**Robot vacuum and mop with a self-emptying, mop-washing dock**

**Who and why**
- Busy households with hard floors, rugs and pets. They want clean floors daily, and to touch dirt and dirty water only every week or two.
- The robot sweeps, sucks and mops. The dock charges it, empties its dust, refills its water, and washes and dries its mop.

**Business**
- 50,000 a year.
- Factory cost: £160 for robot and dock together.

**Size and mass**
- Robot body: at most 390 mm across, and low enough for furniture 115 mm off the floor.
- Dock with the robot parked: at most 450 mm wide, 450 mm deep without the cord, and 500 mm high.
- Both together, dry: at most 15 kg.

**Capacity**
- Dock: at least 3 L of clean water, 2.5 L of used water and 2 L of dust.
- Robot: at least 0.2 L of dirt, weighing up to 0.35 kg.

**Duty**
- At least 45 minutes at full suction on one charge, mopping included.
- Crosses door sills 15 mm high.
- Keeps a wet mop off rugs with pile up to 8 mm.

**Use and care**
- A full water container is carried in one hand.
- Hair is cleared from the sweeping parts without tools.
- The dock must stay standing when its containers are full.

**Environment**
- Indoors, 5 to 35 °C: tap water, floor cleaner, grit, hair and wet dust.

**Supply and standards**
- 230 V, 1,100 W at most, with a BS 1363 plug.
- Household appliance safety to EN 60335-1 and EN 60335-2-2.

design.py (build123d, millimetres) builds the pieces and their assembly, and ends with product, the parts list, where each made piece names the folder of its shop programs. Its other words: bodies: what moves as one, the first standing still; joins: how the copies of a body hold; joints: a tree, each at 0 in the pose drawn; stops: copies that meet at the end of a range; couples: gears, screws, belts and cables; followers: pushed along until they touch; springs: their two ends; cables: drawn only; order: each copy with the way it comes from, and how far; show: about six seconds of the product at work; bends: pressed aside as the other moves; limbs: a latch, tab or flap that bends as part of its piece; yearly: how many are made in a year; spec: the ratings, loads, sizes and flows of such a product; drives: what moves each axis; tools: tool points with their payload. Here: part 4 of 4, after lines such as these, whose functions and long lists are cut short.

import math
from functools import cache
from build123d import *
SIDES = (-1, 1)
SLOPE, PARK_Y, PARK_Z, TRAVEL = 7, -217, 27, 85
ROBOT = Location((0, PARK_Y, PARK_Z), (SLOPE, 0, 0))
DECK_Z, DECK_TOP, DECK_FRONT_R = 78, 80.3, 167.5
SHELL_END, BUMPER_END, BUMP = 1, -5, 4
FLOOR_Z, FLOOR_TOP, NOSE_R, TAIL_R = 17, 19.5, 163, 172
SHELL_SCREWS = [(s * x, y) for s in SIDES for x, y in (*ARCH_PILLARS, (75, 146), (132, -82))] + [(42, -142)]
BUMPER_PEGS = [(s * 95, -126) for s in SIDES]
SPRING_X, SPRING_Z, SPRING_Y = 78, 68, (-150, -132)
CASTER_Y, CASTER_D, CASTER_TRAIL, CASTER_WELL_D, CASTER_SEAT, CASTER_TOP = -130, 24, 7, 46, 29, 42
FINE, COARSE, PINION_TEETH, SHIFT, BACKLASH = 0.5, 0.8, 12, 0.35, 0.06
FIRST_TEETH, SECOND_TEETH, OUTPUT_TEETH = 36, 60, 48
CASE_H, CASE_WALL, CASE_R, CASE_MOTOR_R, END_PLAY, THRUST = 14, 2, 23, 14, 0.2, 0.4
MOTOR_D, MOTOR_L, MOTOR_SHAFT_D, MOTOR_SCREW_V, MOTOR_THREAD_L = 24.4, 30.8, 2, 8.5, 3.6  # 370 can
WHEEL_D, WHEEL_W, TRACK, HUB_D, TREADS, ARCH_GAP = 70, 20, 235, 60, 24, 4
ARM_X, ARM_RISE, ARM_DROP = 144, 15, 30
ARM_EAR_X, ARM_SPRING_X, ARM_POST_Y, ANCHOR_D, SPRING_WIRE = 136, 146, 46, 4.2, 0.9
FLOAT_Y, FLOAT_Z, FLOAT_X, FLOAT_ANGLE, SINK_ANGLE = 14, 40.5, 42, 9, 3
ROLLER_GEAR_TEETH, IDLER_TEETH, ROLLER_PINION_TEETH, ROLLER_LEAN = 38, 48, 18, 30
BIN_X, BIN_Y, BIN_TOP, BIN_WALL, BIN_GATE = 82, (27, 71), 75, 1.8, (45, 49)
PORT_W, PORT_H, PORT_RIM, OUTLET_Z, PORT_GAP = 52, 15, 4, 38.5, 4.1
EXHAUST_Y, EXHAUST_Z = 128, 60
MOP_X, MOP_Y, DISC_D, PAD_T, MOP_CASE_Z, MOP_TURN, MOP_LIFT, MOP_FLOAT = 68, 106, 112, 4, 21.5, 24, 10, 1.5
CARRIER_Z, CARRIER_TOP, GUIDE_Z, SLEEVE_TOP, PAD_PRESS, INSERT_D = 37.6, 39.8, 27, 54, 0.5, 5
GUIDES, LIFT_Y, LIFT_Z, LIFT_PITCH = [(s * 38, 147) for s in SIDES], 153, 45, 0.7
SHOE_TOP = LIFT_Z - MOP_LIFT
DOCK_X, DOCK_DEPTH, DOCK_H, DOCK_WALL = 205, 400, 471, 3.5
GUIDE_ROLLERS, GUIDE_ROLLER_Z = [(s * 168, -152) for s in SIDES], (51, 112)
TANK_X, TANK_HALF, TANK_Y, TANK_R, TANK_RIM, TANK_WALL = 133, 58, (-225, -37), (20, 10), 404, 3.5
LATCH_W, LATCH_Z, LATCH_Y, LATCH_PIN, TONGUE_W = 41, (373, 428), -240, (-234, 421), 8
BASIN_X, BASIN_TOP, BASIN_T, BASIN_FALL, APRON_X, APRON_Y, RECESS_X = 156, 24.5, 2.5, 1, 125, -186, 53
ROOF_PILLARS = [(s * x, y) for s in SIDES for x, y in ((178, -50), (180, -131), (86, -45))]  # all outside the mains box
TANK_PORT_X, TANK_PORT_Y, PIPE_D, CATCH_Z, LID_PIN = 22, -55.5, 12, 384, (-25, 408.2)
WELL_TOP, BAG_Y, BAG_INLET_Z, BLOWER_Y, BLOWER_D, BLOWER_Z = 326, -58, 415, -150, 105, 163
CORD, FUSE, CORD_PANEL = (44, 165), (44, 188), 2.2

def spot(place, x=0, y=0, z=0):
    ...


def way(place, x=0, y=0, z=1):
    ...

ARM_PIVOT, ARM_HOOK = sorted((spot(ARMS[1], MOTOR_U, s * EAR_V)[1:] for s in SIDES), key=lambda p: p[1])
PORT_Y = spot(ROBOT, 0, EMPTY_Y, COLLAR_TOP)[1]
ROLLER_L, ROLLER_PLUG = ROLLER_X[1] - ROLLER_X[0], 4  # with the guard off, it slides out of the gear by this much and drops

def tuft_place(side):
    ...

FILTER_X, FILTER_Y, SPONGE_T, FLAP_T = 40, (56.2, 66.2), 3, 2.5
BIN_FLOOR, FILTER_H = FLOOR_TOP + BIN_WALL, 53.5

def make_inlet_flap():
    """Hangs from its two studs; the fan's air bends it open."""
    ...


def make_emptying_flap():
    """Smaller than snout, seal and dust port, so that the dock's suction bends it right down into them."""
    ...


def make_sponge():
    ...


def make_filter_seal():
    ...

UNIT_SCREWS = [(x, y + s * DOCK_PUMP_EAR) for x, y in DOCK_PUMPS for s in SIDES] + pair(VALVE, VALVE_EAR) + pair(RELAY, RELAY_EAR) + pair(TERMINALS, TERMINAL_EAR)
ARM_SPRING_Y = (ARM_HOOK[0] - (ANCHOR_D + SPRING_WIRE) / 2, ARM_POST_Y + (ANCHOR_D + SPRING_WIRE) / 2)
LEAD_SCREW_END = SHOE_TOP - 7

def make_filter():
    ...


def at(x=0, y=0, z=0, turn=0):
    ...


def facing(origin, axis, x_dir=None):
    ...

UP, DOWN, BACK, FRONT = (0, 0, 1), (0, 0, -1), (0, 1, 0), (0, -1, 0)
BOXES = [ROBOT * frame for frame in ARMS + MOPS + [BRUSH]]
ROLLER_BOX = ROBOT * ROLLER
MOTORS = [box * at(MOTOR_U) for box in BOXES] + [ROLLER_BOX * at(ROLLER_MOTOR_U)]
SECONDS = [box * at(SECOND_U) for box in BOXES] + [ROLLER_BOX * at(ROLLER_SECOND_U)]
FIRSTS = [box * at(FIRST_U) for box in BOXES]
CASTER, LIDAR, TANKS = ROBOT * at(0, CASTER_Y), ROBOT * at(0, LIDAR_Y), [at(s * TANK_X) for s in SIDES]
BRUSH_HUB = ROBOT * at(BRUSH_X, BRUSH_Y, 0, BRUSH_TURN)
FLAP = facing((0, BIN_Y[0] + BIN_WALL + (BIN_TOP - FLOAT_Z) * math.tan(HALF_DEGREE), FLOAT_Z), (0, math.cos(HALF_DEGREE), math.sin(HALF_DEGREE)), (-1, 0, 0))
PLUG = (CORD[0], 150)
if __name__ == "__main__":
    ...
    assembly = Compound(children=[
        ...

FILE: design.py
        ROBOT * FLAP * make_inlet_flap(),  # Inlet flap-1
        ROBOT * at(z=FLOOR_TOP - FLAP_T) * make_emptying_flap(),  # Emptying flap-1
        ROBOT * make_filter(),  # Filter-1
        ROBOT * facing((0, FILTER_Y[1], BIN_FLOOR + (FILTER_H - 3) / 2), BACK) * make_filter_seal(),  # Filter seal-1
        ROBOT * facing((0, FILTER_Y[0], BIN_FLOOR + FILTER_H / 2), FRONT) * make_sponge(),  # Sponge-1
    ])


def made(material, finish, *names, **more):
    return {n: {"folder": n.lower().replace(" ", "_"), "material": material, "finish": finish, **more} for n in names}


def standard(size, *names):
    return {n: {"bought": size} for n in names}


def bought(name, what, material, finish, grams, **more):
    return {name: {"bought": what, "material": material, "finish": finish, "grams": grams, **more}}


def knurled_pins(sizes):
    return {n: {"bought": f"hardened and ground pin {d} x {length}, one end knurled", "material": "stainless steel", "finish": "steel"} for n, (d, length) in sizes.items()}


def copies(name, *numbers):
    """One number: that many copies; two: the first and the last."""
    return [f"{name}-{k}" for k in range(numbers[0] if numbers[1:] else 1, numbers[-1] + 1)]


def one(*names):
    return [n if n[-1].isdigit() else n + "-1" for n in names]


WHITE, DARK, BLACK, GREY = "#f4f4f4 plastic", "#2e2e2e plastic", "#121212 plastic", "#b9bcbf plastic"
MOTOR_THREADS = [{"male": False, "d": 2.5, "pitch": 0.45, "from": [0, s * MOTOR_SCREW_V, CASE_H], "to": [0, s * MOTOR_SCREW_V, CASE_H + MOTOR_THREAD_L]} for s in SIDES]
WHEEL_MOTOR, MOTOR = "brushed DC motor 370, 12 V, 6000 rpm, 5 W, knurled shaft, with magnetic encoder", "brushed DC motor 370, 12 V, 12000 rpm, 8 W, knurled shaft, with PTC stall protector"
LIFT_MOTOR, LIDAR_UNIT = "micro gear motor N20, 12 V, 600 rpm, with M4 lead screw, bracket and encoder", "360 degree triangulating lidar scanner, 5 V 2 W, with motor, belt and encoder"

PIECES = {
    **made("ABS", WHITE, "Base", "Ramp", "Bay wall", "Top shell", "Lid", "Bumper"),
    **made("TPE", WHITE, "Key strip"),
    **made("PC-ABS V0", WHITE, "Dock shell", "Rear cover", "Bay roof"),
    **made("PC-ABS V0", DARK, "Inner frame", "Blower box"),
    **made("ABS", DARK, "Dust container", "Tank lid", "Lower strip", "Chassis", "Battery door", "Roller frame", "Gear case", "Gear cover", "Roller case", "Roller cover", "Base plate", "Riser elbow", "Filter grid"),
    **made("ABS", BLACK, "Tank"),
    **made("ABS", GREY, "Wash tray", "Mop carrier", "Lift shoe", "Mop disc", "Fan duct", "Water tank", "Water tank lid", "Pipe hood"),
    **made("ABS", "clear", "Bin", "Bin lid"),
    **made("ABS", "#4a4a4a plastic", "Turret ring"),
    **made("PC", "#3a3a3a plastic", "Front window", "Side window", "Left beacon window", "Right beacon window"),
    **made("PC", "#d9d9d9 plastic", "Turret guard"),
    **made("PC", "#3f8fc4 plastic", "Status light"),
    **made("acetal (POM)", DARK, "Latch", "Caster wheel", "Roller guard"),
    **made("acetal (POM)", "#7d7d7d plastic", "Guide roller", "Roller cap", "Side brush hub"),
    **made("acetal (POM)", "white plastic", "Output gear", "First gear", "Roller gear", "Roller pinion"),
    **made("PA6", "#e6dfc8 plastic", "Second gear", "Motor pinion", "Roller idler"),
    **made("PA6", DARK, "Wheel hub", "Caster fork"),
    **made("TPE", "black rubber", "Tyre"),
    **made("TPE", "#d2491e rubber", "Roller"),
    **made("rubber EPDM", "#2b2b2b rubber", "Rubbing strip", "Exhaust duct", "Inlet flap", "Emptying flap", "Blower ring"),
    **made("rubber EPDM", "#2b2b2b rubber", "Duct bellows", flexible=True),
    **made("foam", "dark grey foam", "Port gasket", "Port seal", "Lid gasket", "Fan gasket", "Filter seal", "Dust gasket", "Duct gasket", "Riser seal", "Tank seat"),  # closed cells
    **made("foam", "dark grey foam", "Sponge", "Blower filter"),  # open cells
    **made("felt", "grey felt", "Felt ring"),
    **made("fabric", "#c9ccd0 fabric", "Mop pad"),
    **made("PVC", GREY, "Riser", "Standpipe", "Suction pipe"),
    **made("aluminium 6061-T6", "aluminium", "Roller shaft"),
    **made("aluminium 1050-H14", "aluminium", "Turret cap"),
    **made("mild steel S235", "zinc steel", "Counterweight"),
    **made("brass C260", "nickel", "Charging plate"),
    **made("stainless steel 304", "stainless steel", "Arm spring", "Bumper spring", "Mop spring"),
    **made("FR4", "green circuit board", "Main board", "Key board", "Dock board"),
    **standard("TAPPING 2.2x6.5", "Case screw", "Stem screw", "Sensor screw", "Board screw", "Deck screw", "Dock sensor screw", "Beacon screw"),
    "Strip screw": {"bought": "TAPPING 2.2x6.5", "finish": "black zinc"},
    **standard("TAPPING 2.9x9.5", "Base screw", "Dryer screw", "Unit screw", "Dock board screw", "Wheel screw", "Caster screw", "Lift motor screw", "Shell screw", "Lidar screw", "Water screw", "Door screw"),
    **standard("TAPPING 2.9x13", "Fan screw"),
    **standard("TAPPING 2.9x19", "Gearbox screw"),
    **standard("TAPPING 2.9x22", "Roller case screw"),
    **standard("TAPPING 3.5x13", "Roof screw", "Frame screw", "Blower screw", "Rear screw"),
    **standard("TAPPING 3.5x32", "Weight screw"),
    **standard("TAPPING 4.2x19", "Anchor screw"),
    **standard("ISO7045 M2.5x5", "Motor screw"),  # with a nylon locking patch
    **knurled_pins({"Gear pin": (2, 14), "Latch pin": (2, 40), "Lid pin": (2, 60), "Roller frame pin": (3, 10), "Arm rod": (3, 22), "Caster pin": (3, 22), "Lift guide": (5, 50), "Guide roller pin": (5, 90)}),
    **standard("MAGNET 7x3", "Socket magnet"),
    **standard("MAGNET 6x1.5", "Lid magnet"),
    **standard("FOOT 12x1", "Foot"),
    **standard("INSERT M4x4.8", "Lift nut"),
    **standard("ORING 11.5x2", "Float stop"),
    **bought("Wheel washer", "large washer ISO 7093 M3", "steel", "zinc steel", 0.35),
    **bought("Caster washer", "large washer ISO 7093 M3", "steel", "zinc steel", 0.35),
    **bought("Bush", "flanged polymer plain bearing 10 x 11 x 3.5, flange 15 x 0.5", "PA6", "#4b4b4b plastic", 0.15),
    **bought("Wheel motor", WHEEL_MOTOR, "steel", "zinc steel", 40, threads=MOTOR_THREADS),
    **bought("Wheel armature", WHEEL_MOTOR, "steel", "steel", 18),
    **bought("Motor", MOTOR, "steel", "zinc steel", 35, threads=MOTOR_THREADS),
    **bought("Armature", MOTOR, "steel", "steel", 18),
    **bought("Lift motor", LIFT_MOTOR, "steel", "brass", 13),
    **bought("Lead screw", LIFT_MOTOR, "steel", "steel", 2.5, threads=[{"male": True, "d": 4, "pitch": LIFT_PITCH, "from": [0, LIFT_Y, LEAD_SCREW_END], "to": [0, LIFT_Y, LIFT_Z]}]),
    **bought("Lidar base", LIDAR_UNIT, "ABS", BLACK, 125),
    **bought("Lidar head", LIDAR_UNIT, "ABS", BLACK, 55),
    **bought("Battery", "lithium-ion battery pack 14.4 V 5.2 Ah, 4S2P 18650, with protection board, thermistor and contact pads", "cells in shrink sleeve", "#2a62b8 plastic", 400),
    **bought("Battery contacts", "spring contact block for a battery pack, 3 poles, 10 A", "PBT", BLACK, 2),
    **bought("Fan", "brushless suction fan 14.4 V 35 W, 8 kPa, with driver", "PBT", "white plastic", 180),
    **bought("Filter", "pleated fine filter 80 x 50 x 10", "paper", "white paper", 12),
    **bought("Drip pump", "peristaltic pump 12 V 1 W, two outlets", "PP", "white plastic", 45),
    **bought("Refill valve", "rubber duckbill check valve 8 mm with a 12 mm funnel inlet", "rubber EPDM", "#b9bcbf rubber", 1.5),
    **bought("Bristle tuft", "nylon bristle tuft 3 x 70 in a knurled ferrule", "nylon bristles", "#e8e8e8 plastic", 0.3, flexible=True),
    **bought("Cliff sensor", "infrared cliff sensor 3.3 V", "PC", BLACK, 3),
    **bought("Wall sensor", "infrared wall sensor 3.3 V", "PC", BLACK, 3),
    **bought("Docking sensor", "infrared receiver 38 kHz 3.3 V", "PC", BLACK, 2),
    **bought("Obstacle sensor", "infrared obstacle and homing sensor bar 3.3 V", "PC", BLACK, 14),
    **bought("Wheel drop switch", "reflective optical switch 3.3 V", "PC", BLACK, 2),
    **bought("Bump switch", "slotted optical switch 3.3 V", "PC", BLACK, 2),
    **bought("Speaker", "mylar voice speaker 28 mm, 8 ohm, 1 W", "steel", "black steel", 7),
    **bought("Blower", "vacuum motor with fan 230 V 1000 W, 25 kPa, double insulated, with thermal cut-out", "steel", "zinc steel", 1050),
    **bought("Dryer", "warm air blower 24 V 10 W with self-limiting PTC element and thermal fuse", "PBT", BLACK, 60),
    **bought("Water pump", "diaphragm water pump 24 V 5 W", "PP", "white plastic", 120),
    **bought("Air pump", "diaphragm air pump 24 V 6 W", "PP", "white plastic", 120),
    **bought("Water valve", "three-way solenoid valve 24 V 2 W, one outlet doubled", "PP", "white plastic", 45),
    **bought("Blower relay", "panel relay 250 V 16 A, coil 24 V", "PBT", BLACK, 30),
    **bought("Mains terminals", "lever terminal block 3 poles, 250 V 16 A", "PA6", "white plastic", 14),
    **bought("Power supply", "open frame power supply 230 V to 24 V, 2.5 A, 60 W", "circuit board", "green circuit board", 115),
    **bought("Fuse holder", "panel fuse holder 5 x 20, M12 x 1, with fuse T 6.3 A", "PBT", BLACK, 7, threads=[{"male": True, "d": 12, "pitch": 1, "from": [0, 0, 0], "to": [0, 0, -10]}]),
    **bought("Fuse holder nut", "plastic panel nut M12 x 1", "PA6", BLACK, 0.3, threads=[{"male": False, "d": 12, "pitch": 1, "from": [0, 0, 0], "to": [0, 0, 3]}]),
    **bought("Cord bush", "strain relief bush 12-6.8, snap-in", "pa6", "black plastic", 1.4),
    **bought("Mains plug", "BS 1363 plug 13 A on a 1.5 m cord", "PVC", "white plastic", 150),
    **bought("Charging contact", "spring-loaded contact pin 6 mm, 3 A, knurled barrel", "brass", "gold", 2),
    **bought("Homing lamp", "infrared LED 940 nm, 1.3 V 0.03 W, in a knurled 6 mm holder", "PC", BLACK, 0.5),
    **bought("Beacon lamp", "wide-angle infrared LED 940 nm, 1.3 V 0.03 W, in a flanged housing", "PC", BLACK, 2),
    **bought("Refill nozzle", "long hose nozzle 4 mm, knurled shank", "acetal", GREY, 1),
    **bought("Wash nozzle", "elbow spray nozzle 3 mm, knurled shank", "acetal", GREY, 0.8),
    **bought("Bag sensor", "reflective optical switch 3.3 V", "PC", BLACK, 2),
    **bought("Level sensor", "magnetic (TMR) switch 3.3 V, 1 mT, in a flanged housing", "PA6", BLACK, 2),
    **bought("Basin probe", "conductive water level switch 3.3 V with two stainless pins", "PA6", BLACK, 2),
    **bought("Float", "ring float with magnet 26 x 14", "PP", "white plastic", 4),
    **bought("Tank valve", "spring check valve cartridge 12 mm, opens at 5 kPa", "ABS", "white plastic", 2),
    **bought("Dust bag", "nonwoven dust bag 2.85 L with a collar that seals on the spigot and closes itself when drawn off", "fabric", "white fabric", 32),
}

# Bodies and joints

R_X, R_Y, R_UP = way(ROBOT, 1, 0, 0), way(ROBOT, 0, 1, 0), way(ROBOT)
R_DOWN, R_FRONT = way(ROBOT, z=-1), way(ROBOT, 0, -1, 0)
AXES = ["right wheel", "left wheel", "right mop", "left mop", "side brush", "roller"]
CARRIERS = ["right arm", "left arm", "mop carrier", "mop carrier", "robot", "roller frame"]
CANS = copies("Wheel motor", 2) + copies("Motor", 4)
ARMATURES = copies("Wheel armature", 2) + copies("Armature", 4)
CASES, COVERS = copies("Gear case", 5) + one("Roller case"), copies("Gear cover", 5) + one("Roller cover")
OUTPUTS, PINIONS = copies("Output gear", 5) + one("Roller gear"), copies("Motor pinion", 5) + one("Roller pinion")
SECOND_GEARS = copies("Second gear", 5) + one("Roller idler")
FRAMES = BOXES + [ROLLER_BOX]
DRIVES = range(6)


def gear_pins(k):
    return [f"Gear pin-{k + 1}"] + [f"Gear pin-{k + 7}"] * (k < 5)


def case_screws(k):
    return copies("Case screw", 3 * k + 1, 3 * k + 3) if k < 5 else copies("Roller case screw", 2)


def housing(k):
    return [CASES[k], COVERS[k], CANS[k], *copies("Bush", 2 * k + 1, 2 * k + 2), *copies("Motor screw", 2 * k + 1, 2 * k + 2), *gear_pins(k), *case_screws(k)]


BODIES = {
    "dock": one("Base"),
    "robot": one("Chassis", "Port gasket", "Felt ring", "Lift motor", "Fan duct", "Fan gasket", "Fan", "Exhaust duct", "Wall sensor", "Obstacle sensor", "Speaker", "Main board", "Top shell",
                 "Key board", "Lidar base", "Turret guard", "Turret cap", "Turret ring", "Water tank", "Water tank lid", "Refill valve", "Drip pump", "Key strip", "Lid",
                 "Battery", "Battery contacts", "Battery door", "Bin", "Bin lid", "Inlet flap", "Emptying flap", "Filter", "Filter seal", "Sponge", "Counterweight") + housing(4) + copies("Anchor screw", 3, 4)
    + [c for name, count in (("Arm rod", 2), ("Arm spring", 2), ("Roller frame pin", 2), ("Gearbox screw", 2), ("Lift guide", 2), ("Mop spring", 2), ("Lift motor screw", 2), ("Fan screw", 2), ("Cliff sensor", 4),
                             ("Sensor screw", 7), ("Board screw", 4), ("Shell screw", len(SHELL_SCREWS)), ("Wheel drop switch", 2), ("Bump switch", 2), ("Docking sensor", 2), ("Deck screw", 8), ("Lidar screw", 4),
                             ("Water screw", 4), ("Charging plate", 2), ("Lid magnet", 8), ("Bumper spring", 2), ("Door screw", 3), ("Weight screw", 2)) for c in copies(name, count)],
    "bumper": one("Bumper", "Front window", "Side window", "Rubbing strip", "Lower strip") + copies("Strip screw", 6),
    "lidar": one("Lidar head"),
    "caster": one("Caster fork", "Caster pin", "Caster washer", "Caster screw"),
    "caster wheel": one("Caster wheel"),
    "right arm": housing(0) + one("Anchor screw-1"),
    "left arm": housing(1) + one("Anchor screw-2"),
    "lift shoe": one("Lift shoe", "Lift nut"),
    "mop carrier": one("Mop carrier") + housing(2) + housing(3) + copies("Gearbox screw", 3, 6),
    "lift screw": one("Lead screw"),
    "roller frame": one("Roller frame", "Roller guard", "Roller cap", "Duct bellows") + housing(5),
    **{AXES[k]: [f"{n}-{k + 1}" for n in ("Output gear", "Wheel hub", "Tyre", "Wheel washer", "Wheel screw")] for k in (0, 1)},
    **{AXES[k]: [OUTPUTS[k]] + [f"{n}-{k - 1}" for n in ("Socket magnet", "Stem screw", "Mop disc", "Mop pad")] for k in (2, 3)},
    "side brush": one(OUTPUTS[4], "Socket magnet-3", "Stem screw-3", "Side brush hub") + copies("Bristle tuft", 2),
    "roller": one("Roller gear", "Roller", "Roller shaft"),
    **{f"{AXES[k]} second gear": [SECOND_GEARS[k]] for k in DRIVES},
    **{f"{AXES[k]} first gear": [f"First gear-{k + 1}"] for k in DRIVES[:5]},
    **{f"{AXES[k]} rotor": [ARMATURES[k], PINIONS[k]] for k in DRIVES},
    **{f"{n} lid": [f"Tank lid-{k}", f"Lid gasket-{k}"] for k, n in ((1, "clean"), (2, "dirty"))},
    **{f"{n} latch": [f"Latch-{k}", f"Latch pin-{k}"] for k, n in ((1, "clean"), (2, "dirty"))},
    **{f"guide roller {k}": [f"Guide roller-{k}"] for k in (1, 2)},
}


def joint(name, on, place, axis=None, kind="hinge", moves=None, **more):
    return {"name": name, "type": kind, "on": on, "moves": moves or name, "at": spot(place), "axis": axis or way(place), **more}


LID_OPEN, LATCH_OPEN, HOOK_BEND, LIFT_TURN = 118, 37, 8.5, 360 * MOP_LIFT / LIFT_PITCH
JOINTS = [
    joint("travel", "dock", ROBOT * at(z=WHEEL_D / 2), R_FRONT, "slide", "robot", range=[0, TRAVEL], comes_out=True, after={"lift screw": LIFT_TURN}),
    joint("bumper", "robot", ROBOT * at(0, BUMPER_PEGS[0][1], 45), R_Y, "slide", range=[0, BUMP]),
    joint("lidar", "robot", LIDAR * at(z=78)),
    joint("caster", "robot", CASTER * at(z=35)),
    joint("caster wheel", "caster", CASTER * at(0, CASTER_TRAIL, CASTER_D / 2), R_X),
    *[joint(CARRIERS[k], "robot", ROBOT * at(s * ARM_EAR_X, *ARM_PIVOT), way(ROBOT, -1, 0, 0), range=[0, ARM_DROP], lifted=True) for k, s in enumerate(SIDES)],
    joint("mop lift", "robot", ROBOT * at(0, LIFT_Y, SHOE_TOP), R_UP, "slide", "lift shoe", range=[-MOP_FLOAT, MOP_LIFT]),
    joint("mop float", "robot", ROBOT * at(0, GUIDES[0][1], CARRIER_Z), R_UP, "slide", "mop carrier", range=[-MOP_FLOAT, MOP_LIFT]),
    joint("lift screw", "robot", ROBOT * at(0, LIFT_Y, LIFT_Z + 3), R_DOWN, range=[-360 * MOP_FLOAT / LIFT_PITCH, LIFT_TURN]),
    joint("roller frame", "robot", ROBOT * at(0, FLOAT_Y, FLOAT_Z), way(ROBOT, -1, 0, 0), range=[-SINK_ANGLE, FLOAT_ANGLE], lifted=True),
    *[joint(AXES[k], CARRIERS[k], FRAMES[k] * at(z=7)) for k in DRIVES],
    *[joint(f"{AXES[k]} second gear", CARRIERS[k], SECONDS[k] * at(z=7)) for k in DRIVES],
    *[joint(f"{AXES[k]} first gear", CARRIERS[k], FIRSTS[k] * at(z=7)) for k in DRIVES[:5]],
    *[joint(f"{AXES[k]} rotor", CARRIERS[k], MOTORS[k] * at(z=25)) for k in DRIVES],
    *[j for k, n in enumerate(("clean", "dirty")) for j in (
        joint(f"{n} lid", "dock", TANKS[k] * at(0, *LID_PIN), (-1, 0, 0), range=[0, LID_OPEN], after={f"{n} hook": HOOK_BEND, f"{n} latch": LATCH_OPEN}, holds_by="hand"),
        joint(f"{n} latch", f"{n} lid", TANKS[k] * at(0, *LATCH_PIN), (-1, 0, 0), range=[0, LATCH_OPEN], after={f"{n} hook": HOOK_BEND}, holds_by=[f"Latch-{k + 1}", f"Tank-{k + 1}"]))],
    *[joint(f"guide roller {k + 1}", "dock", at(*q, 80)) for k, q in enumerate(GUIDE_ROLLERS)],
]

STOPS = [
    {"joint": "travel", "at": 0, "between": one("Charging plate", "Charging contact")},
    *[{"joint": "bumper", "at": v, "between": one("Lower strip", "Chassis")} for v in (0, BUMP)],
    *[{"joint": CARRIERS[k], "at": v, "between": pair_} for k in (0, 1) for v, pair_ in ((0, [CASES[k], "Top shell-1"]), (ARM_DROP, [CASES[k], "Chassis-1"]))],
    {"joint": "mop lift", "at": -MOP_FLOAT, "between": one("Lift shoe", "Chassis")},
    {"joint": "mop lift", "at": MOP_LIFT, "between": one("Lift shoe", "Lift motor")},
    {"joint": "mop float", "at": -MOP_FLOAT, "between": one("Mop carrier", "Chassis")},
    {"joint": "mop float", "at": MOP_LIFT, "between": one("Mop carrier", "Top shell")},
    {"joint": "roller frame", "at": -SINK_ANGLE, "between": one("Roller frame", "Chassis")},
    {"joint": "roller frame", "at": FLOAT_ANGLE, "between": one("Roller frame", "Top shell")},
]


def mesh(follows, drive, ratio, *between):
    return {"follows": follows, "drive": drive, "ratio": ratio, "between": list(between)}


COUPLES = [
    *[c for k in DRIVES[:5] for c in (
        mesh(f"{AXES[k]} second gear", AXES[k], -OUTPUT_TEETH / PINION_TEETH, SECOND_GEARS[k], OUTPUTS[k]),
        mesh(f"{AXES[k]} first gear", f"{AXES[k]} second gear", -SECOND_TEETH / PINION_TEETH, f"First gear-{k + 1}", SECOND_GEARS[k]),
        mesh(f"{AXES[k]} rotor", f"{AXES[k]} first gear", -FIRST_TEETH / PINION_TEETH, PINIONS[k], f"First gear-{k + 1}"))],
    mesh("roller second gear", "roller", -ROLLER_GEAR_TEETH / PINION_TEETH, SECOND_GEARS[5], OUTPUTS[5]),
    mesh("roller rotor", "roller second gear", -IDLER_TEETH / ROLLER_PINION_TEETH, PINIONS[5], SECOND_GEARS[5]),
    mesh("mop lift", "lift screw", LIFT_PITCH / 360, "Lift nut-1", "Lead screw-1"),
]


def joined(how, host, *guests):
    return [[guest, *one(host), how] for guest in one(*guests)]


JOINS = [
    *joined("glue", "Base", "Riser", "Port seal", "Suction pipe"), *joined("glue", "Base plate", "Duct gasket", *copies("Foot", 4)), *joined("glue", "Riser elbow", "Riser seal"),
    *joined("press", "Base", *copies("Guide roller pin", 2)),
    *joined("rests", "Base", "Ramp", "Wash tray"),
    *joined("glue", "Bay wall", "Left beacon window", "Right beacon window"),
    *joined("press", "Bay wall", *copies("Charging contact", 2), *copies("Homing lamp", 2), *copies("Wash nozzle", 2), "Refill nozzle"),
    *joined("glue", "Inner frame", "Riser elbow", "Dust gasket", "Blower ring-1", *copies("Tank seat", 3)),
    *joined("rests", "Inner frame", "Blower filter", "Filter grid", *copies("Tank", 2)),
    *joined("press", "Inner frame", "Dust bag"),
    *joined("rests", "Dust gasket", "Dust container"),
    *joined("glue", "Dock shell", "Status light"),
    *joined("snap", "Rear cover", "Cord bush"),
    *joined("glue", "Tank-1", "Standpipe-1"), *joined("glue", "Tank-2", "Standpipe-2", "Standpipe-3"),
    *joined("glue", "Standpipe-2", "Pipe hood-1"), *joined("glue", "Standpipe-3", "Pipe hood-2"),
    *joined("glue", "Tank-1", "Tank valve"), *joined("press", "Standpipe-3", "Float stop-1", "Float stop-2"), *joined("press", "Standpipe-1", "Float stop-3"),
    *joined("rests", "Tank-1", "Float-1"), *joined("rests", "Float stop", "Float-2"),  # the water lifts each along its standpipe, up to a stop ring
    *[j for k in (1, 2) for j in joined("press", f"Tank-{k}", f"Lid pin-{k}") + joined("press", f"Latch-{k}", f"Latch pin-{k}") + joined("glue", f"Tank lid-{k}", f"Lid gasket-{k}")
      + joined("overmould", f"Wheel hub-{k}", f"Tyre-{k}")],
    *[j for k in (1, 2) for j in joined("glue", f"Mop disc-{k}", f"Mop pad-{k}")],  # hook tape is glued to the disc, and the pad peels off it for washing
    *[j for k in DRIVES for j in joined("press", CASES[k], f"Bush-{2 * k + 1}", *gear_pins(k)) + joined("press", COVERS[k], f"Bush-{2 * k + 2}") + joined("press", ARMATURES[k], PINIONS[k])],
    *[j for k in (1, 2, 3) for j in joined("press", OUTPUTS[k + 1], f"Socket magnet-{k}") + joined("magnet", f"Socket magnet-{k}", f"Stem screw-{k}")],
    *joined("press", "Chassis", *copies("Arm rod", 2), *copies("Roller frame pin", 2), *copies("Lift guide", 2)),
    *joined("glue", "Chassis", "Speaker", "Felt ring", "Battery contacts"),
    *joined("rests", "Chassis", "Bin"),  # the port gasket also wedges it in its well
    *joined("press", "Caster fork", "Caster pin"),
    *joined("press", "Roller shaft", "Roller"),
    *joined("snap", "Roller frame", "Roller guard"),
    *joined("glue", "Roller frame", "Duct bellows"), *joined("glue", "Fan duct", "Port gasket", "Fan gasket"),
    *joined("press", "Side brush hub", *copies("Bristle tuft", 2)),
    *joined("press", "Lift shoe", "Lift nut"),  # pressed in hot, so that the plastic flows into its knurl
    *joined("press", "Fan", "Exhaust duct"),
    *joined("glue", "Turret guard", "Turret cap"),
    *joined("glue", "Top shell", "Turret ring", "Key strip", *copies("Charging plate", 2)),
    *joined("glue", "Top shell", *copies("Lid magnet", 4)), *joined("glue", "Lid", *copies("Lid magnet", 5, 8)),
    *[[f"Lid magnet-{k + 4}", f"Lid magnet-{k}", "magnet"] for k in range(1, 5)],
    *joined("weld", "Water tank", "Water tank lid"), *joined("glue", "Water tank", "Refill valve"),  # welded by ultrasound; its energy ridge is left off
    *joined("glue", "Bumper", "Front window", "Side window", "Rubbing strip"),
    *joined("snap", "Bin", "Inlet flap", "Emptying flap"),
    *joined("press", "Bin", "Bin lid"), *joined("glue", "Filter", "Filter seal"),
]

SPRINGS = [
    *[{"copy": f"Arm spring-{k + 1}", "from": [CARRIERS[k], spot(ROBOT, s * ARM_SPRING_X, ARM_SPRING_Y[0], ARM_HOOK[1])], "to": ["robot", spot(ROBOT, s * ARM_SPRING_X, ARM_SPRING_Y[1], ARM_HOOK[1])]} for k, s in enumerate(SIDES)],
    *[{"copy": f"Bumper spring-{k + 1}", "from": ["bumper", spot(ROBOT, s * SPRING_X, SPRING_Y[0], SPRING_Z)], "to": ["robot", spot(ROBOT, s * SPRING_X, SPRING_Y[1] + 0.1, SPRING_Z)]} for k, s in enumerate(SIDES)],
    *[{"copy": f"Mop spring-{k + 1}", "from": ["mop carrier", spot(ROBOT, *q, SLEEVE_TOP)], "to": ["robot", spot(ROBOT, *q, DECK_Z)]} for k, q in enumerate(GUIDES)],
]

# Order of assembly


def put(names, direction=None, travel=60):
    step = {"put": [n if n[0] == "@" else one(n)[0] for n in ([names] if isinstance(names, str) else names)]}
    return {**step, "from": direction, "travel": travel} if direction else step


def each(names, direction, travel=60):
    return [put(n, direction, travel) for n in names]


def group(name, *steps):
    return {"group": name, "steps": list(steps)}


def gearbox_steps(k):
    out, into = way(FRAMES[k]), way(FRAMES[k], z=-1)
    return [put(CASES[k]), put(f"Bush-{2 * k + 1}", into, 30), put(gear_pins(k), into, 30), put([CANS[k], ARMATURES[k]], out, 30), put(copies("Motor screw", 2 * k + 1, 2 * k + 2), into, 30),
            put(OUTPUTS[k], into, 30), *each([PINIONS[k]] + [f"First gear-{k + 1}"] * (k < 5) + [SECOND_GEARS[k], f"Bush-{2 * k + 2}", COVERS[k]], into, 30),
            *[put(case_screws(k), out, 50)] * (k < 5), *[put(f"Socket magnet-{k - 1}", out, 50)] * (1 < k < 5)]


def tank_steps(k):
    inside = [put("Standpipe-1", UP, 200), put("Tank valve", UP, 200), put("Float-1", UP, 200), put("Float stop-3", UP, 200)] if k == 1 else [
        put(copies("Standpipe", 2, 3), UP, 200), *each(["Float stop-1", "Float-2", "Float stop-2", copies("Pipe hood", 2)], UP, 70)]
    return [group(f"tank lid {k}", put(f"Tank lid-{k}"), put(f"Lid gasket-{k}", DOWN)),
            group(f"tank {k}", put(f"Tank-{k}"), *inside, put(f"@tank lid {k}", UP), put(f"Lid pin-{k}", (1, 0, 0), 110),
                  {"put": [f"Latch-{k}"], "path": [[0, 0, -0.68], [0, -30, 0]]}, put(f"Latch pin-{k}", (1, 0, 0), 100))]


R_LEFT, R_RIGHT = R_X, way(ROBOT, -1, 0, 0)
ORDER = [
    *[s for k in (0, 1) for s in (
        group(f"wheel {k + 1}", put(f"Wheel hub-{k + 1}"), {"put": [f"Tyre-{k + 1}"], "in_place": "poured"}),  # injected round the hub in its mould
        group(CARRIERS[k], *gearbox_steps(k), put(f"@wheel {k + 1}", way(FRAMES[k])), *each([f"Wheel washer-{k + 1}", f"Wheel screw-{k + 1}"], way(FRAMES[k], z=-1), 30)))],
    *[group(f"{AXES[k]} gearbox", *gearbox_steps(k)) for k in DRIVES[2:]],

    group("roller", put("Roller shaft"), put("Roller", R_LEFT, 200), put("Roller cap", R_LEFT, 20)),
    group("roller unit", put("Roller frame"), put("Duct bellows", R_Y), put("@roller gearbox", R_RIGHT, 80), put(case_screws(5), R_RIGHT, 40)),
    group("lift shoe", put("Lift shoe"), put("Lift nut", R_DOWN)),
    group("mop unit", put("Mop carrier"), *each(["@right mop gearbox", "@left mop gearbox"], R_DOWN), put(copies("Gearbox screw", 3, 6), R_DOWN)),
    group("caster", put("Caster fork"), put("Caster wheel", R_DOWN), put("Caster pin", R_LEFT)),
    group("fan duct", put("Fan duct"), put("Port gasket", R_FRONT)),
    group("fan", put("Fan"), put("Exhaust duct", R_LEFT, 30)),
    group("water tank", put("Water tank"), put("Water tank lid", R_UP)),
    group("turret", put("Turret guard"), put("Turret cap", R_UP)),
    group("top shell", put("Top shell"), put(copies("Lid magnet", 4) + one("Key strip", "Turret ring"), R_UP), put("@turret", R_DOWN, 100), put(["Lidar base", "Lidar head"], R_DOWN, 100),
          put(copies("Lidar screw", 4), R_DOWN, 70), put(copies("Wheel drop switch", 2) + copies("Bump switch", 2) + copies("Docking sensor", 2) + one("Key board"), R_DOWN, 70), put(copies("Deck screw", 8), R_DOWN, 70),
          *each(["@water tank", "Drip pump", copies("Water screw", 4)], R_DOWN, 70), put(copies("Charging plate", 2) + one("Refill valve"), R_Y)),
    group("bumper", put("Bumper"), *each(["Front window", "Rubbing strip"], R_FRONT, 160), put("Side window", R_RIGHT), put(copies("Bumper spring", 2), R_Y)),
    group("filter", put("Filter"), put("Filter seal", R_Y)),
    group("bin", put("Bin"), put("Emptying flap", R_DOWN), {"put": one("Inlet flap"), "path": [way(ROBOT, 0, 8, 0), way(ROBOT, z=60)]}, *each(["@filter", "Sponge", "Bin lid"], R_UP)),
    group("lid", put("Lid"), put(copies("Lid magnet", 5, 8), R_DOWN)),
    *[group(f"mop {k}", put(f"Mop disc-{k}"), put(f"Stem screw-{k}", R_UP), put(f"Mop pad-{k}", R_DOWN)) for k in (1, 2)],
    group("side brush", put("Side brush hub"), put("Stem screw-3", R_UP), *[put(f"Bristle tuft-{k + 1}", way(BRUSH_HUB * tuft_place(s)), 20) for k, s in enumerate(SIDES)]),
    group("robot", put("Chassis"), put(copies("Cliff sensor", 4) + copies("Lift guide", 2) + one("Wall sensor", "Obstacle sensor", "Speaker", "Felt ring"), R_UP), put(copies("Sensor screw", 7), R_UP),
          put("@caster", R_DOWN), *each(["Caster washer", "Caster screw", "@side brush gearbox", copies("Gearbox screw", 2)], R_UP), put("@roller unit", R_UP, 80),
          put("Roller frame pin-1", R_RIGHT, 12), put("Roller frame pin-2", R_LEFT, 12), *each(["@right arm", "@left arm"], R_UP, 80), put("Arm rod-1", R_RIGHT), put("Arm rod-2", R_LEFT),
          put(copies("Arm spring", 2), R_UP), put(["Anchor screw-1", "Anchor screw-3"], R_RIGHT, 30), put(["Anchor screw-2", "Anchor screw-4"], R_LEFT, 30),
          *each(["Counterweight", copies("Weight screw", 2), "Battery contacts", "@lift shoe", "@mop unit", ["Lift motor", "Lead screw"], copies("Lift motor screw", 2), copies("Mop spring", 2),
                 "@fan duct", "Fan gasket", "@fan", copies("Fan screw", 2), "Main board", copies("Board screw", 4), "@top shell"], R_UP, 80),
          put(copies("Shell screw", len(SHELL_SCREWS)), R_DOWN, 70), put("@bumper", R_FRONT, 180),
          {"put": ["@roller"], "path": [way(ROBOT, ROLLER_PLUG + 0.1, 0, 0), way(ROBOT, z=-60)]},
          *each(["Lower strip", copies("Strip screw", 6), "Battery", "Battery door", copies("Door screw", 3), "Roller guard", "@side brush", "@mop 1", "@mop 2"], R_DOWN), *each(["@bin", "@lid"], R_UP, 80)),
    group("bay wall", put("Bay wall"), put(["Left beacon window", "Right beacon window"], UP),
          put(copies("Charging contact", 2) + copies("Homing lamp", 2) + copies("Wash nozzle", 2), BACK, 26), put("Refill nozzle", FRONT, 140)),
    group("roof", put("Bay roof"), *each([copies("Beacon lamp", 2), copies("Beacon screw", 2)], DOWN)),
    group("frame", put("Inner frame"), *each(["Riser elbow", "Riser seal", ["Bag sensor", "Level sensor-1"], copies("Dock sensor screw", 2), "Blower ring-1", "Blower", "Blower ring-2", "Blower box", copies("Blower screw", 4)], DOWN, 130),
          put(copies("Tank seat", 3) + one("Dust gasket", "Blower filter", "Level sensor-2"), UP, 180), put("Dock sensor screw-3", UP)),
    group("shell", put("Dock shell"), put("Status light", FRONT)),
    group("rear cover", put("Rear cover"), put(["Cord bush", "Fuse holder"], BACK), put("Fuse holder nut", FRONT)),
    group("base plate", put("Base plate"), put("Duct gasket", UP)),
    *tank_steps(1), *tank_steps(2),
    put("Base"), *each(["@base plate", copies("Base screw", 6), copies("Foot", 4)], DOWN),
    put(copies("Guide roller pin", 2) + copies("Dryer", 2) + one("Port seal", "Suction pipe", "Basin probe"), UP, 130),
    *each([copies("Dryer screw", 4), "Dock sensor screw-4", copies("Guide roller", 2), "Ramp", "Wash tray", "@bay wall", "Riser", "@roof", copies("Roof screw", 4),
           ["Water pump", "Air pump", "Water valve", "Blower relay", "Mains terminals", "Power supply", "Dock board"], copies("Unit screw", len(UNIT_SCREWS)), copies("Dock board screw", 8),
           "@frame", copies("Frame screw", len(ROOF_PILLARS))], UP, 170),
    put("@shell", UP, 280), *each(["@rear cover", copies("Rear screw", 8)], BACK), *each(["Filter grid", "Dust bag", "Dust container", "@tank 1", "@tank 2", "Mains plug"], UP, 240),
    {"put": ["@robot"], "path": [way(ROBOT, 0, -28, 0), way(ROBOT, z=7), way(ROBOT, 0, -330, 0)]},  # its tail rides up the ramp's rails
]

# Cables and hoses

HOSE, RED, BLUE, BLACK_WIRE, SIGNAL = "#e4e7e4 rubber", "#b3261e rubber", "#2255aa rubber", "black rubber", "#d9d2b0 rubber"
POWER, SENSE, MAINS = (RED, BLACK_WIRE), (SIGNAL, BLACK_WIRE), ("#6b4226 rubber", BLUE)
TERMINAL_PITCH = 2


def cable(d, finishes, points, frame, body, first=None, back=None):
    """A hose or wire through the points of one body; its first point may lie on another.

    Two finishes make a twin lead, d wide. At a plug it ends on the pin at its last point, and its return wire on the pin that lies `back` from there.
    """
    finishes = [finishes] if isinstance(finishes, str) else finishes
    strands, side = [[] for _ in finishes], Vector(1, 2, 3)
    for k, p in enumerate(points):
        ahead = (Vector(points[min(k + 1, len(points) - 1)]) - Vector(points[max(k - 1, 0)])).normalized()
        side = (side - ahead * side.dot(ahead)).normalized()
        spread = max(d / 4, 0 if 0 < k < len(points) - 1 else TERMINAL_PITCH / 2)
        for strand, s in zip(strands, SIDES if strands[1:] else [0]):
            strand.append([first if first and not k else body, spot(frame, *(Vector(p) + side * s * spread)), way(frame, *ahead)])
    if back:
        strands[0][-1][1], strands[1][-1][1] = spot(frame, *points[-1]), spot(frame, *(Vector(points[-1]) + Vector(back)))
    return [{"d": d / len(strands), "finish": finish, "through": strand} for finish, strand in zip(finishes, strands)]


def in_robot(d, finishes, points, first=None, back=None):
    return cable(d, finishes, points, ROBOT, "robot", first, back)


def in_dock(d, finishes, points, back=None):
    return cable(d, finishes, points, at(), "dock", None, back)


# Rails
#   230 V, 5 A: plug, cord, fuse holder (T 6.3 A, in the live core), terminals; from there to the power supply and, through the relay, to the blower. Double insulated, and all inside the mains box.
#   24 V, 2.5 A: power supply to the dock board (J1, fuse 3 A); 3.3 V, 0.1 A from its converter for the controller and the four sensors.
#   Charging: 24 V from the plates (J17) to a charger chip that holds 1 A and 16.75 V by its own shunt and divider; it needs no controller, and wakes a flat pack.
#   5 V, 1 A (lidar, voice; off in sleep) and 3.3 V, 0.6 A (controllers, encoders, sensors, keys) from two converters on the main board.
# Main board
#   DRV8870 bridges, whose current limits set the peak torques: 0.77 A for the wheels with their encoders (J2, J7), the mops (J6, J9) and the mop lift with its encoder (J10);
#   1.65 A for the roller (J4) and 0.3 A for the side brush (J5). A MOSFET with a freewheel diode: drip pump (J16). The fan has its own driver (J11); speaker J12, lidar J13, keys J14.
#   Cliff, wall and obstacle sensors on the chassis: J3 on the right, J8 on the left. Bump, wheel drop and docking sensors in the top shell: J15.
#   Either key, a cliff or a dropped wheel stops all drives, and the slide switch cuts them; there is no stop button.
#   The shell's leads and the drip hoses are long enough to be plugged in while the shell is held 80 above its seat.
# Dock board
#   MOSFETs: charging contacts (J2), dryers (J3, J4), blower relay (J5), water valve (J6), water pump (J7), air pump (J8), left lamps (J9, J10), right lamps (J11, J12).
#   Inputs: bag (J13), clean tank empty (J14), dirty tank full or out (J15), basin flooded (J16). Each of the last three stops the water.
CABLES = [
    *in_robot(4, HOSE, [(-38, 91, 58.5), (-31, 89, 59), (-2, 75, 63), (47, 92, 72)]),  # tank to drip pump
    *in_robot(4, HOSE, [(47, 92, 62), (18, 76, 69), (-70, 77, 69), (-106, 71, 75), (-118, 62, 73), (-119, 51, 64), (-109, 47, 54),
                        (-97, 54, 51), (-89, 72, 57), (-78, 78, 60), (-57, 78, 58), (-45, 79, 46), (-44, 80, 26.5)]),  # right drip
    *in_robot(4, HOSE, [(57, 89, 72), (97, 69, 75), (108, 62, 73), (112, 54, 65), (107, 49, 55), (97, 52, 48), (89, 61, 48),
                        (86, 77, 55), (78, 84, 60), (64, 85, 62), (51, 82, 56), (44, 80, 43), (44, 80, 26.5)]),  # left drip
    *in_robot(3, POWER, [(47, -88, 53), (44, -95, 56), (30, -118, 56), (34, -129, 60), (45, -125, 65), (46, -111, 64)], back=(-8, 0)),  # battery
    *in_robot(2.5, POWER, [(20, 112, 72), (47, 87, 67), (88, 73, 64), (84, 25, 71), (48, -27, 73), (43, -44, 75), (42, -50, 73), (41.5, -53.5, 67.5)], back=(2.5, 0)),  # fan
    *in_robot(2.2, POWER, [(-93, -52, 53), (-78, -40, 67), (-68, -55, 76), (-66, -62, 74), (-66.5, -65, 66.5)], "right arm", back=(0, 2)),  # right wheel motor
    *in_robot(2.2, POWER, [(93, -52, 53), (88, -63, 55), (95, -80, 54), (100, -87, 63), (93, -84, 73), (83.5, -80, 66.5)], "left arm", back=(0, 2)),  # left wheel motor
    *in_robot(2, POWER, [(-117, 72, 63), (-70, -39, 75), (-67, -44, 73), (-65, -45.5, 66.5)], "mop carrier", back=(2, 0)),  # right mop motor
    *in_robot(2, POWER, [(123, 73, 63), (81, -33, 75), (80, -42, 74), (81, -45.5, 66.5)], "mop carrier", back=(2, 0)),  # left mop motor
    *in_robot(2, POWER, [(-71, -121, 72), (-77, -113, 74), (-70, -104, 75), (-66.5, -101, 66.5)], back=(0, 2)),  # side brush motor
    *in_robot(2, POWER, [(-56, -7, 52), (-42, -10, 56), (-39, -23, 64), (-64, -85, 75), (-66, -90, 73), (-66.5, -92, 66.5)], "roller frame", back=(0, 2)),  # roller motor
    *in_robot(2, POWER, [(7, 150, 70), (23, 144, 71), (38, 92, 74), (86, 69, 74), (90, 45, 74), (61, -46, 74), (59, -51, 72), (58, -53.5, 66.5)], back=(2, 0)),  # lift motor
    *in_robot(1.4, SENSE, [(34, -118, 24.5), (-22, -112, 73), (-28, -109, 73), (-29, -107.5, 66.5)], back=(2, 0)),  # speaker
    *in_robot(1.4, SENSE, [(-70, -134, 25), (-83, -134, 28), (-86, -130, 48), (-69, -87, 74), (-67, -81, 73), (-66.5, -80, 66.5)], back=(0, 8)),  # right front cliff sensor
    *in_robot(1.4, SENSE, [(-112, -72, 25), (-111, -66, 27), (-107, -64, 32), (-75, -74, 73), (-68, -77, 74), (-66.5, -78, 66.5)], back=(0, 6)),  # right side cliff sensor
    *in_robot(1.4, SENSE, [(-156, -47, 55), (-150, -52, 65), (-74, -72, 75), (-67, -75, 73), (-66.5, -76, 66.5)], back=(0, 4)),  # wall sensor
    *in_robot(1.6, SENSE, [(-26, -150, 54), (-61, -81, 76), (-65, -75, 74), (-66.5, -74, 66.5)], back=(0, 2)),  # obstacle sensor
    *in_robot(1.4, SENSE, [(66, -136, 27.5), (68, -131, 58), (80, -109, 74), (83, -103, 73), (83.5, -102, 66.5)], back=(0, 4)),  # left front cliff sensor
    *in_robot(1.4, SENSE, [(118, -76, 27.5), (111, -81, 61), (89, -95, 75), (84, -99, 73), (83.5, -100, 66.5)], back=(0, 2)),  # left side cliff sensor
    *in_robot(2, POWER, [(12, -26, 69), (29, -22, 69), (30, -3, 69), (2, 11, 68), (-38, -3, 71), (-48, -37, 75), (-49, -43, 73), (-49, -45.5, 66.5)], back=(6, 0)),  # lidar
    *in_robot(1.6, SENSE, [(2, -122, 73), (-5, -106, 73), (-37, -105, 74), (-80, -92, 73), (-82, -64, 72), (-57, -55, 75), (-50, -53, 74), (-49.2, -52.5, 65)], back=(6, 0)),  # key board
    *in_robot(1.6, POWER, [(93, 94, 61), (100, 89, 61), (105, 53, 64), (98, 15, 60), (61, 13, 59),
                           (43, 6, 59), (40, -8, 63), (57, -38, 75), (61, -44, 73), (62, -45.5, 66.5)], back=(2, 0)),  # drip pump
    *in_robot(1.6, RED, [(-14, 167, 52.5), (-10, 146, 70), (20, 126, 74), (41, 82, 73), (85, 69, 69),
                         (85, 32, 72), (56, 1, 67), (64, -21, 73), (66, -37, 76), (71, -46, 67.5)]),  # right charging plate
    *in_robot(1.6, BLACK_WIRE, [(14, 167, 52.5), (21, 147, 68), (75, 102, 76), (91, 72, 70), (88, 29, 69),
                                (58, 0, 64), (73, -32, 75), (74, -40, 74), (74, -46, 67.5)]),  # left charging plate
    *in_robot(1.4, SENSE, [(-105, -109, 66), (-51, -15, 68), (-1, 1, 72), (39, -41, 75), (42, -45, 72), (42, -45.5, 66.5)], back=(12, 0)),  # right bump switch
    *in_robot(1.4, SENSE, [(-130, -62, 68), (-126, -51, 68), (-47, -5, 72), (0, 4, 74), (40, -40, 74), (43, -44, 72), (44, -45.5, 66.5)], back=(10, 0)),  # right wheel drop switch
    *in_robot(1.4, SENSE, [(-24, 159, 68), (-20, 144, 71), (18, 129, 72), (26, 106, 73), (46, 84, 66), (81, 74, 67), (84, 29, 74),
                           (74, 18, 74), (52, 16, 74), (33, 8, 74), (36, -14, 71), (46, -35, 76), (46, -44, 73), (46, -45.5, 66.5)], back=(8, 0)),  # right docking sensor
    *in_robot(1.4, SENSE, [(24, 159, 68), (28, 143, 72), (62, 117, 73), (70, 96, 76), (83, 78, 69), (90, 46, 76),
                           (84, 18, 69), (46, 9, 74), (49, -36, 75), (48, -44, 73), (48, -45.5, 66.5)], back=(6, 0)),  # left docking sensor
    *in_robot(1.4, SENSE, [(130, -62, 68), (89, 3, 69), (56, 2, 72), (51, -36, 76), (50, -44, 73), (50, -45.5, 66.5)], back=(4, 0)),  # left wheel drop switch
    *in_robot(1.4, SENSE, [(105, -109, 66), (85, -6, 71), (71, 3, 70), (58, -6, 74), (53, -35, 75), (52, -44, 74), (52, -45.5, 66.5)], back=(2, 0)),  # left bump switch
    *in_dock(10, HOSE, [(111, -55.5, 191), (111, -54, 179), (112, -48, 165), (109, -30, 144), (95, -18, 128), (77, -12, 110),
                        (58, -16, 96), (48, -18, 85), (43, -19, 72), (42, -19.5, 54.5)]),  # dirty water suction
    *in_dock(7, HOSE, [(155, -55.5, 191), (158, -57, 181), (168, -60, 169), (184, -68, 162), (193, -84, 160), (190, -102, 162), (175, -114, 165), (150, -115, 165)]),  # air from the dirty tank
    *in_dock(7, HOSE, [(150, -101, 165), (166, -93, 164), (174, -82, 162), (175, -69, 159), (168, -54, 155),
                       (151, -28, 142), (122, -11, 110), (51, -10, 81), (27, -11, 44)]),  # air pump's outlet, into the basin
    *in_dock(7, HOSE, [(133, -55.5, 191), (133, -55, 181), (134, -49, 168), (139, -30, 150), (134, -21, 132), (111, -15, 110),
                       (54, -27, 86), (37, -27, 71), (26, -22, 48)]),  # dirty tank's well, into the basin
    *in_dock(7, HOSE, [(-155, -55.5, 191), (-157, -56, 179), (-166, -59, 164), (-181, -68, 156), (-191, -85, 157), (-188, -103, 161), (-174, -114, 164), (-150, -115, 165)]),  # clean tank to pump
    *in_dock(6, HOSE, [(-150, -101, 165), (-168, -103, 162), (-181, -97, 157), (-187, -85, 151), (-184, -71, 147),
                       (-173, -60, 147), (-157, -55, 153), (-129, -61, 170), (-108, -66, 176)]),  # pump to valve
    *in_dock(7, HOSE, [(-111, -55.5, 191), (-112, -55, 183), (-115, -51, 171), (-125, -27, 141), (-107, -14, 113), (-46, -11, 77),
                       (-24, -11, 44)]),  # clean tank's overflow and well, into the basin
    *in_dock(5, HOSE, [(-103, -56, 176), (-104, -43, 176), (-107, -35, 173), (-112, -30, 167), (-128, -23, 145), (-127, -15, 126),
                       (-111, -8, 113), (-79, -8, 109), (-67, -12, 108), (-60, -21, 108), (-58, -36, 108.5)]),  # valve to refill nozzle
    *in_dock(5, HOSE, [(-108, -59, 160), (-132, -41, 157), (-136, -26, 140), (-119, -24, 119), (-67, -31, 96), (-53, -33, 79), (-52, -34.5, 57)]),  # valve to left wash nozzle
    *in_dock(5, HOSE, [(-96, -56, 171), (-97, -40, 171), (-105, -28, 170), (-118, -23, 165), (-129, -25, 155), (-132, -30, 142), (-127, -33, 127), (-110, -33, 110),
                       (-60, -26, 85), (-35, -32, 43), (-19, -39, 30), (-5, -42, 27), (7, -40, 30), (19, -34, 39), (28, -33, 44), (41, -34.5, 46)]),  # valve to right wash nozzle
    *in_dock(2.6, MAINS[0], [(43, -10, 166), (55, -39, 161), (49, -54, 170), (43, -49, 185), (44, -28.5, 188)]),  # live to fuse
    *in_dock(2.6, MAINS[0], [(38, -22, 188), (22, -31, 192), (13, -35, 182), (17, -32, 166), (31, -37, 159), (36, -53, 157)]),  # fuse to terminals
    *in_dock(2.6, MAINS[1], [(45, -10, 164), (31, -34, 162), (38, -47, 178), (57, -39, 185), (61, -23, 173), (54, -29, 156), (48, -53, 157)]),  # neutral
    *in_dock(4, MAINS, [(42, -71, 157), (34, -98, 147), (7, -164, 151), (-55, -177, 149), (-88, -178, 157)]),  # terminals to supply
    *in_dock(4, MAINS, [(30, -62, 158), (11, -63, 159), (-16, -64, 158)]),  # terminals to relay
    *in_dock(4, MAINS, [(-26, -76, 157), (-20, -97, 148), (-4, -138, 145), (-1, -147, 150), (0, -150, 158)]),  # relay to blower
    *in_dock(2.6, POWER, [(-159, -184, 160), (-146, -192, 182), (-3, -211, 190), (68, -201, 197), (82.5, -204, 158)], back=(0, 2.5)),  # supply to board
    *in_dock(1.6, SENSE, [(-44, -76, 160), (-38, -95, 150), (31, -196, 151), (49, -207, 175), (64, -203, 194), (84, -186, 184), (91, -163, 172), (92, -161.5, 157.5)], back=(2, 0)),  # relay coil
    *in_dock(1.4, SENSE, [(36, -57, 270), (38, -61, 252), (62, -134, 209), (62, -191, 201), (79, -202, 196), (125, -197, 183), (158, -175, 177), (163.5, -173, 157.5)], back=(0, 2)),  # bag sensor
    *in_dock(1.6, SENSE, [(-98, -80, 176), (-101, -90, 177), (-125, -110, 186), (-174, -136, 190), (-180, -207, 192), (-153, -225, 194),
                          (-11, -221, 189), (73, -218, 191), (99, -166, 174), (100, -161.5, 157.5)], back=(2, 0)),  # valve coil
    *in_dock(2, POWER, [(-80, -108, 180), (-95, -114, 186), (-173, -138, 186), (-181, -206, 187), (-155, -224, 183), (68, -225, 187),
                        (105, -167, 173), (108, -161.5, 157.5)], back=(2, 0)),  # water pump
    *in_dock(2, POWER, [(80, -108, 180), (86, -118, 190), (114, -138, 196), (120, -156, 187), (116, -161.5, 157.5)], back=(2, 0)),  # air pump
    *in_dock(2.4, POWER, [(-100, -14, 80), (-141, -27, 140), (-153, -106, 155), (-194, -181, 165), (-163, -221, 176), (64, -220, 186), (86, -195, 183), (82.5, -185, 158)], back=(0, 2.5)),  # left dryer
    *in_dock(2.4, POWER, [(100, -32, 80), (137, -37, 149), (131, -102, 184), (126, -144, 194), (100, -167, 188), (82.5, -175, 158)], back=(0, 2.5)),  # right dryer
    *in_dock(1.8, RED, [(-14, -35.5, 92), (-80, -18, 101), (-131, -38, 145), (-154, -99, 151), (-177, -155, 156), (-174, -217, 162),
                        (-104, -225, 173), (59, -220, 198), (86, -215, 186), (82.5, -194.5, 158)]),  # left charging contact
    *in_dock(1.8, BLACK_WIRE, [(14, -35.5, 92), (70, -22, 109), (128, -32, 143), (106, -101, 182), (119, -143, 198), (87, -185, 182), (82.5, -192, 158)]),  # right charging contact
    *in_dock(1.4, SENSE, [(-28, -36, 110), (-44, -16, 113), (-107, -26, 120), (-134, -37, 147), (-144, -70, 154), (-172, -137, 157),
                          (-183, -198, 162), (-163, -221, 164), (54, -224, 165), (119, -168, 171), (125, -162, 166), (125.2, -161.5, 156)], back=(1.5, 0)),  # left homing lamp
    *in_dock(1.4, SENSE, [(-193.5, -154, 134.5), (-193, -156, 152), (-192, -184, 163), (-163, -222, 169), (60, -221, 194), (127, -167, 175), (133.2, -161.5, 156)], back=(1.5, 0)),  # left beacon lamp
    *in_dock(1.4, SENSE, [(28, -36, 110), (44, -19, 111), (121, -30, 130), (127, -36, 143), (172, -138, 166), (163, -156, 174), (143, -161, 169), (141.2, -161.5, 156)], back=(1.5, 0)),  # right homing lamp
    *in_dock(1.4, SENSE, [(193.5, -154, 134.5), (191, -154, 149), (161, -159, 168), (150, -161, 166), (149.2, -161.5, 156)], back=(1.5, 0)),  # right beacon lamp
    *in_dock(1.4, SENSE, [(-115, -70, 198), (-157, -102, 186), (-174, -137, 193), (-182, -207, 198), (-149, -228, 199), (-77, -234, 199),
                          (145, -203, 182), (163, -184, 172), (163.5, -183, 157.5)], back=(0, 2)),  # empty sensor
    *in_dock(1.4, SENSE, [(153, -28.5, 357), (153, -24, 355), (153, -23, 351), (150, -31, 261), (158, -32, 201), (164, -93, 186),
                          (174, -146, 184), (164, -191, 173), (163.5, -193, 157.5)], back=(0, 2)),  # full sensor
    *in_dock(1.4, SENSE, [(-37, -14, 42), (-42, -15, 68), (-125, -26, 128), (-147, -38, 144), (-165, -119, 150),
                          (-188, -191, 154), (-155, -225, 156), (137, -213, 181), (162, -204, 173), (163.5, -203, 157.5)], back=(0, 2)),  # basin probe
    *in_dock(6.8, "white rubber", [(PLUG[0], y, z) for y, z in ((PLUG[1] - 22, 10), (95, 12), (62, 50), (55, 125), (42, 162), (12, CORD[1]), (0, CORD[1]), (-12, CORD[1]))]),  # mains cord
]

DRIVE_OUT = round(math.degrees(2 * TRAVEL / WHEEL_D), 1)
SHOW = [
    {"move": {"right mop": 720, "left mop": -720, "lidar": 720}, "seconds": 1.2, "steady": True},
    {"move": {"lift screw": LIFT_TURN, "lidar": 1080}, "seconds": 0.7, "steady": True},
    {"move": {"travel": TRAVEL, "right wheel": DRIVE_OUT, "left wheel": -DRIVE_OUT, "caster wheel": DRIVE_OUT * WHEEL_D / CASTER_D, "side brush": 720, "roller": 1440, "lidar": 1800}, "seconds": 1.5},
    {"move": {"side brush": 1440, "roller": 2880, "right mop": 1080, "left mop": -1080, "lidar": 2520}, "seconds": 1.1, "steady": True},
    {"move": {"travel": 0, "right wheel": 0, "left wheel": 0, "caster wheel": 0, "lidar": 3240}, "seconds": 1.3},
    {"move": {"lift screw": 0, "lidar": 3600}, "seconds": 0.7, "steady": True},
]

# The air's ways, between the flaps and filters that it passes
FLOWS = [
    {"of": "air", "bar": 0.08, "bore": 12, "in": spot(ROBOT, 0, 0, FLOAT_Z), "out": spot(ROBOT, 0, BIN_Y[0] + 0.5, FLOAT_Z)},  # roller to bin
    {"of": "air", "bar": 0.08, "bore": 10, "in": spot(ROBOT, 0, BIN_Y[1] - 1, OUTLET_Z), "out": spot(ROBOT, 100, EXHAUST_Y, EXHAUST_Z)},  # filter, fan, grille
    {"of": "air", "bar": 0.25, "bore": 15, "in": [0, PORT_Y, BASIN_TOP], "out": [0, BAG_Y, BAG_INLET_Z - 5]},  # dust port, trough, riser, bag
]

product = {
    "name": "Robot vacuum and mop with self-emptying, mop-washing dock",
    "yearly": 50000,
    "pieces": PIECES,
    "bodies": BODIES,
    "joins": JOINS,
    "joints": JOINTS,
    "stops": STOPS,
    "couples": COUPLES,
    "limbs": [{"name": f"{n} hook", "of": f"Latch-{k + 1}", "box": [[-TONGUE_W / 2 - 0.5, LATCH_Y + 2.6, CATCH_Z - 3], [TONGUE_W / 2 + 0.5, TANK_Y[0], CATCH_Z + 1]],
               "at": [0, LATCH_Y + 2.5, CATCH_Z - 0.5], "axis": [-1, 0, 0], "range": [0, HOOK_BEND]} for k, n in enumerate(("clean", "dirty"))],  # the latch's thin tongue
    "followers": [{"joint": CARRIERS[k], "between": [f"Tyre-{k + 1}", "Ramp-1"], "toward": 1} for k in (0, 1)]
    + [{"joint": "mop float", "between": one("Mop carrier", "Lift shoe"), "toward": -1}, {"joint": "roller frame", "between": one("Roller guard", "Ramp"), "toward": -1}],
    "bends": [one("Duct bellows", "Bin")] + [one(tuft, other) for tuft in copies("Bristle tuft", 2) for other in ("Ramp", "Roller", "Roller guard")],
    "springs": SPRINGS,
    "cables": CABLES,
    "order": ORDER,
    "drives": [
        *[{"joint": AXES[k], "by": [CANS[k], ARMATURES[k]], "rated": rated, "peak": peak, "speed": 6 * rpm}
          for k, (rated, peak, rpm) in enumerate([(0.2, 0.6, 82)] * 2 + [(0.15, 0.3, 180)] * 2 + [(0.03, 0.1, 160), (0.04, 0.1, 1200)])],
        {"joint": "lift screw", "by": one("Lift motor", "Lead screw"), "rated": 0.008, "peak": 0.025, "speed": 3600},
        {"joint": "lidar", "by": one("Lidar base", "Lidar head"), "rated": 0.004, "peak": 0.01, "speed": 1980},
    ],
    "tools": [{"on": "Bin-1", "at": spot(ROBOT, 0, sum(BIN_Y) / 2, 45), "payload_kg": 0.35}],
    "show": SHOW,
    "spec": {"grams": 13000, "size": [2 * DOCK_X, None, DOCK_H], "volts": 230, "watts": 1100, "flows": FLOWS},
}
